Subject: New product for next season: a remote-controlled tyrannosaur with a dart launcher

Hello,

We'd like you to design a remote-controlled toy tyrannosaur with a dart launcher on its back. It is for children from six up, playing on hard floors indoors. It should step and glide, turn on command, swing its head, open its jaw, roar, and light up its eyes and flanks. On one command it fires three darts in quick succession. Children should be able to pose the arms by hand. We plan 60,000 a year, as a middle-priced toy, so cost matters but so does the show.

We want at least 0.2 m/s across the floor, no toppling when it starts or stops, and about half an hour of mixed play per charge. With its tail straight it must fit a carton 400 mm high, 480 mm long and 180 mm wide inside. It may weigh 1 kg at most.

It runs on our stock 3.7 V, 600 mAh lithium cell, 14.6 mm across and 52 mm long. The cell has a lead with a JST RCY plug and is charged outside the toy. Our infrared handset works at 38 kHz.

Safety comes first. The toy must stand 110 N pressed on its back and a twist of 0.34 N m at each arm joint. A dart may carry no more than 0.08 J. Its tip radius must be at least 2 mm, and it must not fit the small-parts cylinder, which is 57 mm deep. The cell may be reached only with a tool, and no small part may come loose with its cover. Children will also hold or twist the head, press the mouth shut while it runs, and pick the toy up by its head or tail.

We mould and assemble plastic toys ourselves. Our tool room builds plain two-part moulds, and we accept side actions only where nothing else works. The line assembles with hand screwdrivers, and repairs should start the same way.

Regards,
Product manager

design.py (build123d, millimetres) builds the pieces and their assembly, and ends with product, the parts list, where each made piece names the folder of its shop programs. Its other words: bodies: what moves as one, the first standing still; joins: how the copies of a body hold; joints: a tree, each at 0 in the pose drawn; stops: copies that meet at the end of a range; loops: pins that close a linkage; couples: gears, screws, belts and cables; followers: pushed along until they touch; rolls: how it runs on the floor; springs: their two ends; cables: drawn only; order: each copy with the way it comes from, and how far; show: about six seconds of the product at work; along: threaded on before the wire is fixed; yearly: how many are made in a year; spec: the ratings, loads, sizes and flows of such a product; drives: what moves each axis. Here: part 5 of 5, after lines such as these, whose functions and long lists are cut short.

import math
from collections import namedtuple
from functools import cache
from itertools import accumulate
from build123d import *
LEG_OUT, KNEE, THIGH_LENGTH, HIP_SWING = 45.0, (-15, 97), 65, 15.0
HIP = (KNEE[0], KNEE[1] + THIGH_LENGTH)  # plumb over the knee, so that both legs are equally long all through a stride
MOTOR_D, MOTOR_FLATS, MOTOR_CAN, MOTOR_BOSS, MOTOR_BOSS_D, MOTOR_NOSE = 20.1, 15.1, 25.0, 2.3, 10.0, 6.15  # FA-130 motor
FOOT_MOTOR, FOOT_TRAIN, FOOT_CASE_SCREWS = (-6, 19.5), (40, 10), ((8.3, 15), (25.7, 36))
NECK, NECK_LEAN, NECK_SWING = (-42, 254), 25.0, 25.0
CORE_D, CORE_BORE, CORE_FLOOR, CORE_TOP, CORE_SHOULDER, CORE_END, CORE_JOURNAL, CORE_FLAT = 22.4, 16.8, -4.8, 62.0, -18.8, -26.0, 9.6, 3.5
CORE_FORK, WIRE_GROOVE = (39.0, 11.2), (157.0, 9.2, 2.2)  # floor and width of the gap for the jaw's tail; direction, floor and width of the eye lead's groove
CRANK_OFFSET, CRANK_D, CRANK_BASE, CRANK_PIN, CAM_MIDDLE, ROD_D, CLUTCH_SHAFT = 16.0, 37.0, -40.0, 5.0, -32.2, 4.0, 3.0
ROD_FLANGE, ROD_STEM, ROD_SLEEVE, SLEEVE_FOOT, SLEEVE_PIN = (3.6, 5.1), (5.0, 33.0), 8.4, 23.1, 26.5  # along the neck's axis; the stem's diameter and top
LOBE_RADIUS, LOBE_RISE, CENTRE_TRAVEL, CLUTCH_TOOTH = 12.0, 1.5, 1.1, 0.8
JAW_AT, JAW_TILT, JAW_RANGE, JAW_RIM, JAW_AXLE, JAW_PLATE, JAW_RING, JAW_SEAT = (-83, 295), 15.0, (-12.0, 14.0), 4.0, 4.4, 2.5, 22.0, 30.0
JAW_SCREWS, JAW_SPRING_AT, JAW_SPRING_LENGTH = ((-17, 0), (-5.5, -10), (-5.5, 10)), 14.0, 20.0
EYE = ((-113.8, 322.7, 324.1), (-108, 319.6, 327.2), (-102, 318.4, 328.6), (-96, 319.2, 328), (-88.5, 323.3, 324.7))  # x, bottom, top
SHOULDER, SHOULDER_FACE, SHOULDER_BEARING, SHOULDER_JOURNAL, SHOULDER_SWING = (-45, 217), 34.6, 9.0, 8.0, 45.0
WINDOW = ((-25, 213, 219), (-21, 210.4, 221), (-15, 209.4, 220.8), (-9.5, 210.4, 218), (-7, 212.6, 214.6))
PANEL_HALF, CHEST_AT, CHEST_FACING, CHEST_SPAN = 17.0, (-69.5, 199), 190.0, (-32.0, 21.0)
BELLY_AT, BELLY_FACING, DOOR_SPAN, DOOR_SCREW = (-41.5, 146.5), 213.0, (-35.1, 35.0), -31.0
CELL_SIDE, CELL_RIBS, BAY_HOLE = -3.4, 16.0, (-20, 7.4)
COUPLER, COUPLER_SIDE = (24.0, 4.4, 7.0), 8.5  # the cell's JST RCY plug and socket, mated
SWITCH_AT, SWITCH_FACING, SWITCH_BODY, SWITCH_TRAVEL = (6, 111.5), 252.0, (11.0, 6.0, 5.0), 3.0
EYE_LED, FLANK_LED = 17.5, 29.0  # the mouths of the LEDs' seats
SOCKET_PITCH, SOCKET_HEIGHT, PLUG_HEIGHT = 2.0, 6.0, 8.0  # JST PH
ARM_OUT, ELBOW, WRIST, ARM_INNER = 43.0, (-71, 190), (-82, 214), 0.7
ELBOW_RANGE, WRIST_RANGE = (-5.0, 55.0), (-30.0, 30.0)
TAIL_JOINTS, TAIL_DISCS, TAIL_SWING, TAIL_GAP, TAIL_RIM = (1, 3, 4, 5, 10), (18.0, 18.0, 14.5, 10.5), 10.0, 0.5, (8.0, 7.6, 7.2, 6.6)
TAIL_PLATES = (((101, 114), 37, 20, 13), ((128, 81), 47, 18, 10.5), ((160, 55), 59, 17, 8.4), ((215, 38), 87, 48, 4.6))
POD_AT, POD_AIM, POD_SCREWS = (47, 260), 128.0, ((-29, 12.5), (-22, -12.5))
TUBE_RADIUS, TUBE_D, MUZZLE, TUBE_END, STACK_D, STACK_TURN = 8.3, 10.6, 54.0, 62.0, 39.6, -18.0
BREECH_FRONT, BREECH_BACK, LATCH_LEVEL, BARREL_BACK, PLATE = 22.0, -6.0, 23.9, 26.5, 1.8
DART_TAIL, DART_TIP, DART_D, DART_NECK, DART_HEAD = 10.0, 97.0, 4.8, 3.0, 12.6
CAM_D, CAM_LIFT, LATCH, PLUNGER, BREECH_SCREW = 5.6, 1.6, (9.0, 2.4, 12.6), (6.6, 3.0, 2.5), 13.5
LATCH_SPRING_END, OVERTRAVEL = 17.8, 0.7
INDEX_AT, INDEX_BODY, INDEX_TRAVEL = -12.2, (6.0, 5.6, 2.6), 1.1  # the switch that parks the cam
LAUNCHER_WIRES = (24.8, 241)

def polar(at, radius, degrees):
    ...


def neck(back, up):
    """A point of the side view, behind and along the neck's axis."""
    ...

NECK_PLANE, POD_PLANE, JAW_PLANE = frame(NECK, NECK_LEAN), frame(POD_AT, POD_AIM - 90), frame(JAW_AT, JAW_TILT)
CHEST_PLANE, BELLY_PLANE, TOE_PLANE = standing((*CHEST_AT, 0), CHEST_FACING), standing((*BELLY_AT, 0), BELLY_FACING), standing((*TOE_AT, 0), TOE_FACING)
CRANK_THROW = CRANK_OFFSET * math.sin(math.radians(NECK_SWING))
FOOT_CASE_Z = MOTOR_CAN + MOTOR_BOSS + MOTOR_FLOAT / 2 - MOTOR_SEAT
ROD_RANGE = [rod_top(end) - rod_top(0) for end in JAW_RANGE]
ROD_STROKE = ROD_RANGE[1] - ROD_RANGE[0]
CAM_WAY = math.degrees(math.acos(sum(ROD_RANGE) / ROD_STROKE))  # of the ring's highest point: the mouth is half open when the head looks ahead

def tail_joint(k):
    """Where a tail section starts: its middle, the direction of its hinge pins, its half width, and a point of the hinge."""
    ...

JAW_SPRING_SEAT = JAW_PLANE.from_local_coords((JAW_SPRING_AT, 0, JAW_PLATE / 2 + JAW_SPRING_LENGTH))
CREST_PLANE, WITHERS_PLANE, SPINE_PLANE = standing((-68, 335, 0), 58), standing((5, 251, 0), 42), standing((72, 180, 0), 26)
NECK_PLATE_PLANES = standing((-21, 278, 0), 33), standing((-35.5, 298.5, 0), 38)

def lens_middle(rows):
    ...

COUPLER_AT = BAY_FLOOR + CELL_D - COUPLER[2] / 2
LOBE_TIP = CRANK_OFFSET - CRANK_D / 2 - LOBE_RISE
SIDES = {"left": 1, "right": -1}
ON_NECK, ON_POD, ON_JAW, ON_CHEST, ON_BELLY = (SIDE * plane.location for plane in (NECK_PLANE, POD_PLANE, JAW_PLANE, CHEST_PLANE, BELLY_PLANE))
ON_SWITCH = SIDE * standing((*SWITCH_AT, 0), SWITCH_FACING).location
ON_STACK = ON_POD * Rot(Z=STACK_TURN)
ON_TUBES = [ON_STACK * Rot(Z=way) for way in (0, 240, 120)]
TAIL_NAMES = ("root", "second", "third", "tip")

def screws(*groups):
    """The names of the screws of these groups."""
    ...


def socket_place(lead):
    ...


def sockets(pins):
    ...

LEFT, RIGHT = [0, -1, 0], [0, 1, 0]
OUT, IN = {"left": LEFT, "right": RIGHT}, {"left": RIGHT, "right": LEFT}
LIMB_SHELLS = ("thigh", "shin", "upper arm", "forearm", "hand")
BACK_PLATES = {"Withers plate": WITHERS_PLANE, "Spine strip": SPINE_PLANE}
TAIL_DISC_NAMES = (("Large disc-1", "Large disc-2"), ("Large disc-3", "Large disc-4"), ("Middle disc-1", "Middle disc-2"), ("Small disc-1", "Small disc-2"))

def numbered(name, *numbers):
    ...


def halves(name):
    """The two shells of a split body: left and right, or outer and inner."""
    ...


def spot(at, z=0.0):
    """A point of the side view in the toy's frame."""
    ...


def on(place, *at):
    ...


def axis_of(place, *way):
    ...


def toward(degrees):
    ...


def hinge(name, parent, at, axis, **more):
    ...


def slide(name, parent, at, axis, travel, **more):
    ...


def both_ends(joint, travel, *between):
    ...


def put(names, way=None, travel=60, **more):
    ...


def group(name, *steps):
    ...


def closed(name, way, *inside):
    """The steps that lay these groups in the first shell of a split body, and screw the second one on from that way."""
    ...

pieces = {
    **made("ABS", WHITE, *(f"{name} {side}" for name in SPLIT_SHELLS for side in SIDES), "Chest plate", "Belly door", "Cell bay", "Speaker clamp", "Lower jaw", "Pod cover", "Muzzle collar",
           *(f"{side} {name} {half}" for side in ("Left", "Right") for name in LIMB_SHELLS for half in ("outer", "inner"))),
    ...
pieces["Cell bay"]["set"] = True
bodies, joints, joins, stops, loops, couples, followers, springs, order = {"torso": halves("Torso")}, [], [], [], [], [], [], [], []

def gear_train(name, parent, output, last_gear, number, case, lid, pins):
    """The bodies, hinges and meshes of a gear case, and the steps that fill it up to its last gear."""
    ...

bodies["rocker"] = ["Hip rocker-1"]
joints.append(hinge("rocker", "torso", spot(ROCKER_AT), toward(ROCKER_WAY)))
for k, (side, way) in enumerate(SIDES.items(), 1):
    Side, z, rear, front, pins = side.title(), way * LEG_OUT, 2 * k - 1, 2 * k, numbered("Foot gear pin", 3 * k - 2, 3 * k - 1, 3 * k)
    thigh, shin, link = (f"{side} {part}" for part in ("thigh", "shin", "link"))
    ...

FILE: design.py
# Arms: set by hand, and held by the friction of O-rings
for k, (side, way) in enumerate(SIDES.items(), 1):
    Side, z, (upper, fore, hand) = side.title(), way * ARM_OUT, (f"{side} {part}" for part in LIMB_SHELLS[2:])
    discs = (f"Elbow disc-{k}", f"Small disc-{k + 2}")
    bodies |= {upper: [*halves(f"{Side} upper arm"), f"Shoulder flange-{k}", *numbered("Arm ring", k, k + 2), *screws(upper, f"{side} shoulder")],
               fore: [*halves(f"{Side} forearm"), *discs, *screws(fore)], hand: [*halves(f"{Side} hand"), f"Wrist ring-{k}", *screws(hand)]}
    for name, body, parent, at, travel, pair_held, pair_stopped in (
            ("shoulder", upper, "torso", SHOULDER, [-SHOULDER_SWING, SHOULDER_SWING], [f"Arm ring-{k}", f"Torso {side}-1"], [f"{Side} upper arm inner-1", f"Torso {side}-1"]),
            ("elbow", fore, upper, ELBOW, ELBOW_RANGE, [f"Arm ring-{k + 2}", f"{Side} forearm outer-1"], [f"{Side} forearm outer-1", f"{Side} upper arm outer-1"]),
            ("wrist", hand, fore, WRIST, WRIST_RANGE, [f"Wrist ring-{k}", f"{Side} forearm outer-1"], [f"{Side} hand outer-1", f"{Side} forearm outer-1"])):
        joints.append(hinge(body, parent, spot(at, z), LEFT, range=list(travel), holds_by=pair_held) | {"name": f"{side} {name}"})
        stops += both_ends(f"{side} {name}", travel, *pair_stopped)
    joins += [[disc, f"{Side} forearm outer-1", "glue"] for disc in discs] + [[*halves(f"{Side} forearm"), "press"], [f"{Side} flank window-1", f"Torso {side}-1", "glue"], [f"LED-{k}", f"{Side} flank window-1", "glue"]]
    order += [group(upper, *closed(f"{Side} upper arm", IN[side], f"Arm ring-{k + 2}")), group(hand, *closed(f"{Side} hand", IN[side], f"Wrist ring-{k}")),
              group(f"{side} arm", *closed(f"{Side} forearm", IN[side], f"@{upper}", f"@{hand}"), put(discs, OUT[side])),
              group(f"{side} side", put(f"Torso {side}-1"), put(f"{Side} flank window-1", OUT[side]), put(f"LED-{k}", IN[side]),
                    *(put(f"{plate} {side}-1", spot(tuple(plane.z_dir))) for plate, plane in BACK_PLATES.items()),
                    put(f"@{side} leg", OUT[side], 90), put(f"Hip spring-{k}", IN[side]), put(f"Hip connector-{k}", IN[side]), put(screws(f"{side} hip"), IN[side]),
                    put(f"@{side} arm", OUT[side]), put(f"Arm ring-{k}", IN[side]), put(f"Shoulder flange-{k}", IN[side]), put(screws(f"{side} shoulder"), IN[side]))]

# Head: one crank swings it through the slotted lever, and works the jaw through the slanted ring and the push rod.
# The jaw lifts off the rod's sleeve when it is pulled open, and the rod spring gives from 3 N to 10 N (under 3 N at the chin) when it is pressed shut.
NECK_UP, NECK_DOWN, JAW_UP = axis_of(ON_NECK, 0, 0, 1), axis_of(ON_NECK, 0, 0, -1), axis_of(ON_JAW, 0, 0, 1)
NECK_PLATES, JAW_DISCS = ("Lower neck plate-1", "Upper neck plate-1"), numbered("Middle disc", 3, 4)
bodies |= {"centre switch": ["Centre switch plunger-1"], "neck crank": ["Neck crank-1", "Crank shaft-1", "Clutch collar-1", "Clutch spring-1", "Clutch gear-1"], "push rod": ["Push rod-1", "Rod spring-1"],
           "rod sleeve": ["Rod sleeve-1", "Sleeve pin-1"],
           "head": ["Neck core-1", "Neck lever-1", *halves("Lower collar"), *halves("Upper collar"), *halves("Skull"), *NECK_PLATES, "Crest-1", "Left eye-1", "Right eye-1", "LED-3", "LED-4",
                    "Upper mouth-1", *JAW_DISCS, *screws("skull", "lower collar", "upper collar")],
           "jaw": ["Lower jaw-1", "Lower mouth-1", "Jaw connector-1", *screws("jaw")]}
order.append(group("neck output", put("Crank shaft-1"), put("Clutch collar-1", NECK_DOWN), put("Clutch spring-1", NECK_UP), put("Clutch gear-1", NECK_UP)))
gear_train("neck", "torso", "neck crank", "Clutch gear-1", 3, "Neck gear case-1", "Neck gear lid-1", numbered("Neck gear pin", 1, 2, 3, 4))
joints += [hinge("head", "torso", spot(NECK), NECK_UP) | {"name": "neck"},
           slide("centre switch", "torso", on(ON_NECK, LOBE_TIP, 0, CRANK_BASE + 1), toward(NECK_LEAN), [0, CENTRE_TRAVEL]),
           slide("push rod", "head", spot(NECK), NECK_UP, ROD_RANGE), hinge("jaw", "head", spot(JAW_AT), LEFT, range=list(JAW_RANGE)),
           slide("rod sleeve", "push rod", spot(NECK), NECK_UP, [-ROD_STROKE, 0], after={"neck crank": 180 - CAM_WAY})]
loops.append({"between": ["head", "neck crank"], "at": on(ON_NECK, CRANK_OFFSET + CRANK_THROW, 0, CORE_END), "axis": NECK_UP, "type": "slot", "along": toward(NECK_LEAN)})
followers += [{"joint": "push rod", "between": ["Push rod-1", "Neck crank-1"], "toward": -1}, {"joint": "jaw", "between": ["Jaw connector-1", "Rod sleeve-1"], "toward": -1},
              {"joint": "centre switch", "between": ["Centre switch plunger-1", "Neck crank-1"], "toward": 1}]
stops += both_ends("centre switch", (0, CENTRE_TRAVEL), "Centre switch plunger-1", "Centre switch-1")
stops.append({"joint": "rod sleeve", "at": 0, "between": ["Sleeve pin-1", "Push rod-1"]})
springs.append({"copy": "Rod spring-1", "from": ["push rod", on(ON_NECK, 0, 0, ROD_FLANGE[1])], "to": ["rod sleeve", on(ON_NECK, 0, 0, SLEEVE_FOOT)]})
springs.append({"copy": "Jaw spring-1", "from": ["jaw", on(ON_JAW, JAW_SPRING_AT, 0, JAW_PLATE / 2)], "to": ["head", spot(tuple(JAW_SPRING_SEAT))]})
joins += [["Neck crank-1", "Crank shaft-1", "press"], ["Clutch collar-1", "Crank shaft-1", "press"], ["Neck lever-1", "Neck core-1", "press"], ["Sleeve pin-1", "Rod sleeve-1", "press"],
          ["Lower mouth-1", "Lower jaw-1", "glue"]]
# Crest and neck plates, like the tail's plates and the pod's cover, are pegged and cemented across their seams: head, tail and launcher are changed whole
joins += [[plate, half, "glue"] for plate, host in zip((*NECK_PLATES, "Crest-1"), ("Lower collar", "Upper collar", "Skull")) for half in halves(host)]
for side, disc, led in zip(SIDES, JAW_DISCS, ("LED-3", "LED-4")):
    eye, skull = f"{side.title()} eye-1", f"Skull {side}-1"
    joins += [[eye, skull, "glue"], [led, eye, "glue"], [disc, skull, "glue"]]
    order.append(group(f"{side} face", put(skull), put((eye, disc), OUT[side]), put(led, IN[side])))
order += [group("jaw", put("Lower jaw-1"), put("Jaw connector-1", JAW_UP), put(screws("jaw"), JAW_UP), put("Lower mouth-1", JAW_UP), put("Jaw spring-1", JAW_UP)),
          group("rod", put("Push rod-1"), put("Rod spring-1", NECK_UP), put("Rod sleeve-1", NECK_UP), put("Sleeve pin-1", toward(NECK_LEAN))),
          group("head", put("Neck core-1"), put("Neck lever-1", NECK_DOWN), put("@rod", NECK_UP, 110),
                *(step for name in ("Lower collar", "Upper collar") for step in (put(f"{name} left-1", LEFT), put(f"{name} right-1", RIGHT), put(screws(name.lower()), RIGHT))),
                put("@jaw", NECK_UP), put("@left face", LEFT), put("Upper mouth-1", RIGHT), put("@right face", RIGHT), put(screws("skull"), RIGHT),
                *(put(plate, spot(tuple(plane.z_dir))) for plate, plane in zip((*NECK_PLATES, "Crest-1"), (*NECK_PLATE_PLANES, CREST_PLANE)))),
          group("neck", put("@neck gears"), put("Neck crank-1", NECK_UP), put(("Centre switch-1", "Centre switch plunger-1"), toward(NECK_LEAN + 180)), put(screws("centre switch"), NECK_UP), put("@head", NECK_UP))]

for k, name in enumerate(TAIL_NAMES):
    section, before, (_, up, _, at) = f"Tail {name}", f"Tail {TAIL_NAMES[k - 1]}" if k else "Torso", tail_joint(k)
    bodies[section.lower()] = [*halves(section), f"{section} plate-1", *TAIL_DISC_NAMES[k], *screws(section.lower())]
    joints.append(hinge(section.lower(), before.lower(), spot(at), toward(up), range=[-TAIL_SWING, TAIL_SWING], holds_by="load"))
    stops += [{"joint": section.lower(), "at": way * TAIL_SWING, "between": [f"{section} {side}-1", f"{before} {side}-1"]} for side, way in zip(SIDES, (-1, 1))]
    joins += [[part, half, "glue"] for disc, half in zip(TAIL_DISC_NAMES[k], halves(section)) for part in (disc, f"{section} plate-1")]
for k, name in list(enumerate(TAIL_NAMES))[::-1]:
    order.append(group(f"tail {name}", *closed(f"Tail {name}", RIGHT, *(f"@tail {after}" for after in TAIL_NAMES[k + 1:k + 2])), put(TAIL_DISC_NAMES[k][0], LEFT),
                       put(TAIL_DISC_NAMES[k][1], RIGHT), put(f"Tail {name} plate-1", toward(TAIL_PLATES[k][1]))))

# Launcher: a dart cocks its plunger as it is pushed in, and the cam trips one latch after another
AIM, RECOIL = toward(POD_AIM), toward(POD_AIM + 180)
DART_SPRINGS, LATCHES, PLUNGERS = (numbered(name, 1, 2, 3) for name in ("Dart spring", "Dart latch", "Plunger"))
TRIPS, STROKE = (180, 60, 300), (-OVERTRAVEL, BREECH_FRONT - DART_TAIL)  # the cam's angle at each tube; a plunger's travel
bodies["launcher cam"] = ["Launcher cam-1", "Gearmotor shaft-1"]
bodies["index switch"] = ["Index switch plunger-1"]
joints += [hinge("launcher cam", "torso", spot(POD_AT), AIM), slide("index switch", "torso", on(ON_STACK, INDEX_AT, 0, LATCH_LEVEL + 1), axis_of(ON_STACK, 1, 0, 0), [0, INDEX_TRAVEL])]
followers.append({"joint": "index switch", "between": ["Index switch plunger-1", "Launcher cam-1"], "toward": 1})
stops += both_ends("index switch", (0, INDEX_TRAVEL), "Index switch plunger-1", "Index switch-1")
for k, (tube, trip) in enumerate(zip(ON_TUBES, TRIPS), 1):
    latch, plunger, dart = (f"{part} {k}" for part in ("latch", "plunger", "dart"))
    bodies |= {latch: [f"Dart latch-{k}"], plunger: [f"Plunger-{k}"], dart: [f"Dart-{k}"]}
    joints += [slide(latch, "torso", on(tube, TUBE_RADIUS, 0, LATCH_LEVEL), axis_of(tube, 1, 0, 0), [0, CAM_LIFT]),
               slide(plunger, "torso", on(tube, TUBE_RADIUS, 0, DART_TAIL), AIM, list(STROKE)),
               slide(dart, "torso", on(tube, TUBE_RADIUS, 0, DART_TAIL), AIM, [0, 60], comes_out=True, after={"launcher cam": trip})]
    stops += [{"joint": joint, "at": end, "between": [f"Plunger-{k}", other]} for joint, end, other in ((plunger, STROKE[0], "Breech cap-1"), (plunger, STROKE[1], "Breech-1"), (dart, 0, f"Dart-{k}"))]
    followers += [{"joint": latch, "between": [f"Dart latch-{k}", "Launcher cam-1"], "toward": -1}, {"joint": plunger, "between": [f"Plunger-{k}", f"Dart-{k}"], "toward": 1}]
    springs += [{"copy": f"Latch spring-{k}", "from": ["torso", on(tube, LATCH_SPRING_END, 0, LATCH_LEVEL + LATCH[1] / 2)], "to": [latch, on(tube, LATCH[2], 0, LATCH_LEVEL + LATCH[1] / 2)]},
                {"copy": f"Dart spring-{k}", "from": ["torso", on(tube, TUBE_RADIUS, 0, BREECH_BACK)], "to": [plunger, on(tube, TUBE_RADIUS, 0, DART_TAIL - PLUNGER[1])]}]
joins += [["Launcher cam-1", "Gearmotor shaft-1", "press"], *(["Pod cover-1", half, "glue"] for half in halves("Pod"))]
order += [group("breech", put("Breech-1"), put(PLUNGERS, RECOIL), put(DART_SPRINGS, RECOIL), put("Breech cap-1", RECOIL), put(screws("breech"), RECOIL),
                put(("Gearmotor-1", "Gearmotor shaft-1"), RECOIL), put("Launcher cam-1", AIM), put(LATCHES, AIM), put(numbered("Latch spring", 1, 2, 3), AIM),
                put(("Index switch-1", "Index switch plunger-1"), AIM), put("Barrel-1", AIM), put("Muzzle collar-1", AIM)),
          group("pod", *closed("Pod", RIGHT, "@breech"), put("Pod cover-1", toward(POD_AIM - 90)))]

# Torso: everything is laid in the left shell, and the right one closes it. Only screws hold that one, so it comes off again for the board and the drives.
SOCKET_NAMES, PLUG_NAMES = ([*numbered(name, *range(1, len(sockets(2)) + 1)), f"Receiver {name.lower()}-1", f"Power {name.lower()}-1"] for name in ("Socket", "Plug"))
bodies["power switch"] = ["Power switch knob-1"]
joints.append(slide("power switch", "torso", on(ON_SWITCH, 0, 0, 0), axis_of(ON_SWITCH, 1, 0, 0), [-SWITCH_TRAVEL, 0], holds_by=["Power switch knob-1", "Power switch-1"]))
stops += both_ends("power switch", (-SWITCH_TRAVEL, 0), "Power switch knob-1", "Power switch-1")
joins += [[f"{plate} {side}-1", f"Torso {side}-1", "glue"] for plate in BACK_PLATES for side in SIDES]
joins += [["Chest plate-1", "Torso left-1", "glue"], ["Receiver-1", "Chest plate-1", "glue"], ["Cell bay-1", "Door nut-1", "stake"], ["Retaining washer-1", "Door screw-1", "press"], ["Cell plug-1", "Cell socket-1", "press"]]
joins += [join for socket, plug in zip(SOCKET_NAMES, PLUG_NAMES) for join in ([socket, "Main board-1", "solder"], [plug, socket, "press"])]
BEHIND_CHEST, BELLY = toward(CHEST_FACING + 180), toward(BELLY_FACING)
order += [group("chest", put("Chest plate-1"), put(("Speaker-1", "Receiver-1"), BEHIND_CHEST), put("Speaker clamp-1", BEHIND_CHEST), put(screws("speaker"), BEHIND_CHEST)),
          group("board", put("Main board-1"), put(SOCKET_NAMES, RIGHT)), group("bay", put("Cell bay-1"), put("Door nut-1", toward(BELLY_FACING + 180))),
          group("coupler", put("Cell socket-1"), put("Cell plug-1", toward(BELLY_FACING + 90), 20)),
          put("@left side"), *(put(part, RIGHT, 120) for part in ("@board", screws("board"), "Hip rocker-1", "@bay", ("Power switch-1", "Power switch knob-1"),
                                                                  "@neck", "@chest", "@tail root", "@pod", PLUG_NAMES, "@right side", screws("torso"), numbered("Keel screw", 1, 2))),
          put("Saddle left-1", LEFT, 100), put("Saddle right-1", RIGHT, 100), put(screws("saddle"), RIGHT, 100),
          put("Cell-1", BELLY, 100), put("@coupler", BELLY, 100), put("Retaining washer-1", BELLY, 100),
          put("Belly door-1", toward(BELLY_FACING - 35), 30, turn={"at": on(ON_BELLY, DOOR_SPAN[1], 0, -3), "axis": LEFT, "angle": 20}), put("Door screw-1", BELLY, 40),
          *(put(f"Dart-{k}", AIM, aside={f"Dart latch-{k}": axis_of(tube, CAM_LIFT, 0, 0)}) for k, tube in enumerate(ON_TUBES, 1))]


def cable(d, colours, lead, pins=0, **runs):
    """The cores of a lead, side by side from its plug through points (x, y, z) of the side view, body by body. pins: how far they lie from the plug's middle."""
    plug = socket_place(lead or "eyes") * Pos(X=pins * SOCKET_PITCH)
    start = [("torso", Vector(on(plug, 0, 0, PLUG_HEIGHT)))] if lead else []
    points = start + [(body.replace("_", " "), Vector(spot(p, p[2]))) for body, run in runs.items() for p in run]
    legs = [(b - a).normalized() for (_, a), (_, b) in zip(points, points[1:])]
    ways = [Vector(axis_of(plug, 0, 0, 1)) if lead else legs[0], *((a + b).normalized() for a, b in zip(legs, legs[1:])), legs[-1]]
    across = list(accumulate(ways, lambda side, way: (side - way * side.dot(way)).normalized(), initial=Vector(axis_of(plug, 1, 0, 0))))[1:]
    pitches = [SOCKET_PITCH if lead else d, *[d] * (len(points) - 1)]
    return [{"d": d, "finish": f"{colour} rubber",
             "through": [[body, list(point + side * (pitch * (k - (len(colours) - 1) / 2))), list(way)] for (body, point), way, side, pitch in zip(points, ways, across, pitches)]}
            for k, colour in enumerate(colours)]


def in_neck(back, up, z):
    return (*neck(back, up), z)


def in_bay(*point):
    return tuple(BELLY_PLANE.from_local_coords(point))

def in_core(up, radius=WIRE_GROOVE[1] + 1):
    """In the groove of the neck core."""
    back, across = polar((0, 0), radius, WIRE_GROOVE[0])
    return in_neck(back, up, -across)


def in_stack(*point):
    return tuple((POD_PLANE.location * Rot(Z=STACK_TURN) * Pos(*point)).position)


def down_leg(side):
    """Through the hollow hip pivot and the knee to the top of the foot's motor."""
    way, terminal = SIDES[side], SIDES[side] * LEG_OUT + FOOT_CASE_Z - MOTOR_CAN + 3
    return {f"{side}_thigh": [(*HIP, way * 24), (*HIP, way * 33), (-14, 156, way * 41), (-8, 135, way * 45)],
            f"{side}_shin": [(-6, 112, way * 45), (-5.5, 97, way * 45), (-2, 84, way * 45), (6, 62, way * LEG_OUT - 4), (1, 38, terminal + 3), (FOOT_MOTOR[0], FOOT_MOTOR[1] + MOTOR_FLATS / 2, terminal)]}


# Supply: one rail, 3.7 V from the cell, 0.7 A when walking and 1.9 A at most. The cell hangs on a loose lead with a JST RCY plug, and is taken out to be charged. Its own board guards it
# against short circuit, deep discharge and heat. The rail goes through a resettable 1.5 A fuse on the main board, and out and back through the power switch, which cuts all drives.
# Drivers: two DRV8833 give each motor an H-bridge that can drive, coast or brake, by a 26 AWG pair. Their sense resistors hold the foot and neck motors to 0.47 A, so a stalled one
# takes 0.9 W of its rated 1 W, and the launcher's to 0.24 A. With all four stalled and the speaker on, the plugs carry less than their 2 A.
# An ATtiny1616 on the same rail works them. It holds the feet to 0.23 m/s and ramps them up and down in 0.4 s, less than half of what lifts a wheel. It stops all motors when commands end.
# Outputs: a voice chip with the roars and tunes in its flash drives the speaker from its own bridge, and a transistor the eye and flank LEDs through resistors, by 28 AWG pairs.
# Inputs: the infrared receiver by three cores, and the neck's centre switch and the launcher's index switch by two each. A command turns the cam once, which fires the loaded darts in turn,
# and it is braked on the index switch with all latches shut. The toy has no brakes, encoders or fan.
# The leads of the right foot and flank lie in loops, so that they are plugged in while the right shell stands 120 mm off; the loop between the eyes lets the skull open likewise.
POWER, SIGNAL, EYE_AT, FLANK_AT = 0.9, 0.8, lens_middle(EYE), lens_middle(WINDOW)  # wires, over their insulation
cables = [
    *cable(POWER, ("red", "black"), "power", -1, torso=[(25, 151, -5), (16, 163, -5), (2, 173, 2), (-14, 181, 6), in_bay(*BAY_HOLE, -32), in_bay(*BAY_HOLE, -25), in_bay(-22, 8, -19),
                                                  in_bay(-20, COUPLER_SIDE, COUPLER_AT), in_bay(-COUPLER[0] / 2, COUPLER_SIDE, COUPLER_AT)]),
    *cable(POWER, ("red", "black"), None, torso=[in_bay(COUPLER[0] / 2, COUPLER_SIDE, COUPLER_AT), in_bay(17, 8.6, -14), in_bay(20, 8.4, -19.5), in_bay(23.6, 7.6, -19.5), in_bay(24.6, 6.6, -14.5), in_bay(24.5, 3.2, -14.5)]),
    *cable(POWER, ("red", "red"), "power", 1, torso=[(30, 139, -5), (28, 130, -7), (24, 122, -7), (15, 119.4, -4), (7.9, 117.2, 0)]),
    *cable(POWER, ("blue", "black"), "left foot", torso=[(16, 162.5, -2), (4, 165, -1), (-8, 164.5, 4), (-14, 162.5, 12)], **down_leg("left")),
    *cable(POWER, ("blue", "black"), "right foot", torso=[(25.5, 154, -7), (31, 148, -14), (44, 139, -16), (56, 138, -16), (61, 148, -16), (51, 160, -16), (30, 168, -13), (8, 170, -9), (-8, 165.5, -7), (-14, 162.5, -13)],
           **down_leg("right")),
    *cable(POWER, ("yellow", "black"), "neck", torso=[(39, 187, -4), (27, 193, -6), (17, 193, -3), (12.5, 191.4, 2.9)]),
    *cable(POWER, ("yellow", "black"), "launcher", torso=[(45, 181, -7), (33, 202, -9), (18, 217, -5), (14.5, 225, -1), (18.4, 233.4, 0), (*polar(LAUNCHER_WIRES, 0.6, -40), 0), (31, 247.2, 0), (37, 248, -6),
                                                     (45, 242, -11), (52, 243, -11), (57, 245.5, -9), (59.5, 247, -5)]),
    *cable(SIGNAL, ("green", "black"), "index", torso=[(49, 146, -5), (48, 163, -11), (42, 186, -12), (30, 203, -11), (16, 217, -6), (13.4, 225.4, -1), (17.7, 234, 0), (*polar(LAUNCHER_WIRES, -0.5, -40), 0), (29.6, 247.9, 0),
                                                  in_stack(-16.2, 2, 6), in_stack(-16.2, 0, 14), in_stack(-16, 0, BREECH_FRONT - 2), in_stack(INDEX_AT - INDEX_BODY[0] / 2 + 0.3, 0, BREECH_FRONT + PLATE)]),
    *cable(SIGNAL, ("white", "black"), "speaker", torso=[(11, 171, -4), (-5, 180, -7), (-30, 189, -10), (-46, 194, -7), (-56, 191.2, 0)]),
    *cable(SIGNAL, ("yellow", "black", "red"), "receiver", torso=[(19.5, 181, -6), (13, 181, -11), (5, 181, -12), (-15, 188, -13), (-38, 196, -12), (-47, 216, -6), (-56, 224, -2), (-65.6, 223.1, 0)]),
    *cable(SIGNAL, ("green", "black"), "centre", torso=[(28, 183, -4), (19, 177, -6), (4, 178, 0), (-15, 186, 11), (-35, 191.5, 14), (-43, 196, 14), in_neck(-23.5, -43, 8), in_neck(-20, -39, 2), in_neck(LOBE_TIP - 10, -38.5, 0)]),
    *cable(SIGNAL, ("white", "black"), "left flank", torso=[(54, 169, -9), (42, 196, -15), (32, 207, -7), (27, 209, 6), (22, 210, 18), (10, 213, 24), (-6, 215, 24), (*FLANK_AT, FLANK_LED - 5)]),
    *cable(SIGNAL, ("white", "black"), "right flank", torso=[(58, 159, -8), (54, 165, -19), (40, 180, -21), (22, 186, -21), (17, 178, -20), (28, 171, -20), (42, 176, -17), (42, 190, -18), (15, 207, -21), (0, 213, -21), (-10, 215, -21.5),
                                                        (*FLANK_AT, 5 - FLANK_LED)]),
    *cable(SIGNAL, ("white", "black"), "eyes", torso=[(47, 171, -4), (30, 174, -12), (0, 180, -12), (-22, 188, -15), (-38, 195, -16), (-46, 212, -13), (-45, 228, -7)],
           head=[in_core(-12), in_core(-5), in_core(2), in_core(18), in_core(30, 9.9), in_core(36, 11.5), in_neck(-11, 42, -10), in_neck(-10.5, 52, -11.5), (-80, 308, -11), (-89, 315, -11), (*EYE_AT, 5 - EYE_LED)]),
    *cable(SIGNAL, ("white", "black"), None, head=[(*EYE_AT, 5 - EYE_LED), (-108, 322, -9), (-120, 320, -7), (-131, 321, -4), (-133, 322, 2), (-120, 320, 7), (-108, 322, 9), (*EYE_AT, EYE_LED - 5)])]


def stride(way, crank, rolled):
    """One step: a foot runs ahead, the head swings, the jaw bites and the tail follows."""
    return {"move": {"left hip": way * HIP_SWING, "neck crank": crank, "roll": rolled, **{f"tail {name}": way * TAIL_SWING for name in TAIL_NAMES}}, "seconds": 0.8}


product = {
    "name": "Remote-controlled toy tyrannosaur with dart launcher", "yearly": 60000,
    "pieces": pieces, "bodies": bodies, "joins": joins, "joints": joints, "stops": stops, "loops": loops, "couples": couples, "followers": followers,
    "springs": springs, "cables": cables, "order": order,
    "rolls": {"along": [-1, 0, 0], "wheels": [["left wheel", "Tyre-1"], ["left front wheel", "Wheel-2"], ["right wheel", "Tyre-2"], ["right front wheel", "Wheel-4"]]},
    # A 130 motor gives 0.8 mN m at 9000 rpm and 2.1 mN m stalled; the driver's current limit holds it to 0.96 mN m, and each gear stage passes 92% of it.
    # The speeds are the controller's limits; unloaded, the gearing would give more.
    "drives": [{"joint": "left wheel", "by": ["Motor-1", "Motor rotor-1"], "rated": 0.03, "peak": 0.036, "speed": 1020},
               {"joint": "right wheel", "by": ["Motor-2", "Motor rotor-2"], "rated": 0.03, "peak": 0.036, "speed": 1020},
               {"joint": "neck crank", "by": ["Motor-3", "Motor rotor-3"], "rated": 0.1, "peak": 0.125, "speed": 270},
               {"joint": "launcher cam", "by": ["Gearmotor-1", "Gearmotor shaft-1"], "rated": 0.03, "peak": 0.05, "speed": 360}],
    "show": [{"light": True, "seconds": 0.4}, stride(1, 90, 40), stride(-1, 270, 110), stride(1, 450, 180), stride(-1, 630, 250), stride(0, 720, 290),
             {"move": {"launcher cam": TRIPS[1], "left shoulder": -30, "right shoulder": -30}, "seconds": 0.5}, {"move": {"dart 2": 60}, "seconds": 0.3},
             {"move": {"launcher cam": TRIPS[0], "left elbow": 20, "right elbow": 20}, "seconds": 0.5}, {"move": {"dart 1": 60}, "seconds": 0.3},
             {"move": {"launcher cam": TRIPS[2]}, "seconds": 0.4}, {"move": {"dart 3": 60}, "seconds": 0.3}, {"move": {"launcher cam": 360}, "seconds": 0.2}],
    "spec": {"grams": 900, "volts": 3.7, "size": [None, None, 350],
             "loads": [{"on": "Torso left-1", "newtons": 110, "way": [0, 0, -1], "at": spot((0, 255))},  # the pressure and torque tests of toy safety
                       *({"joint": f"left {name}", "newton_metres": 0.34} for name in ("shoulder", "elbow", "wrist"))]}}
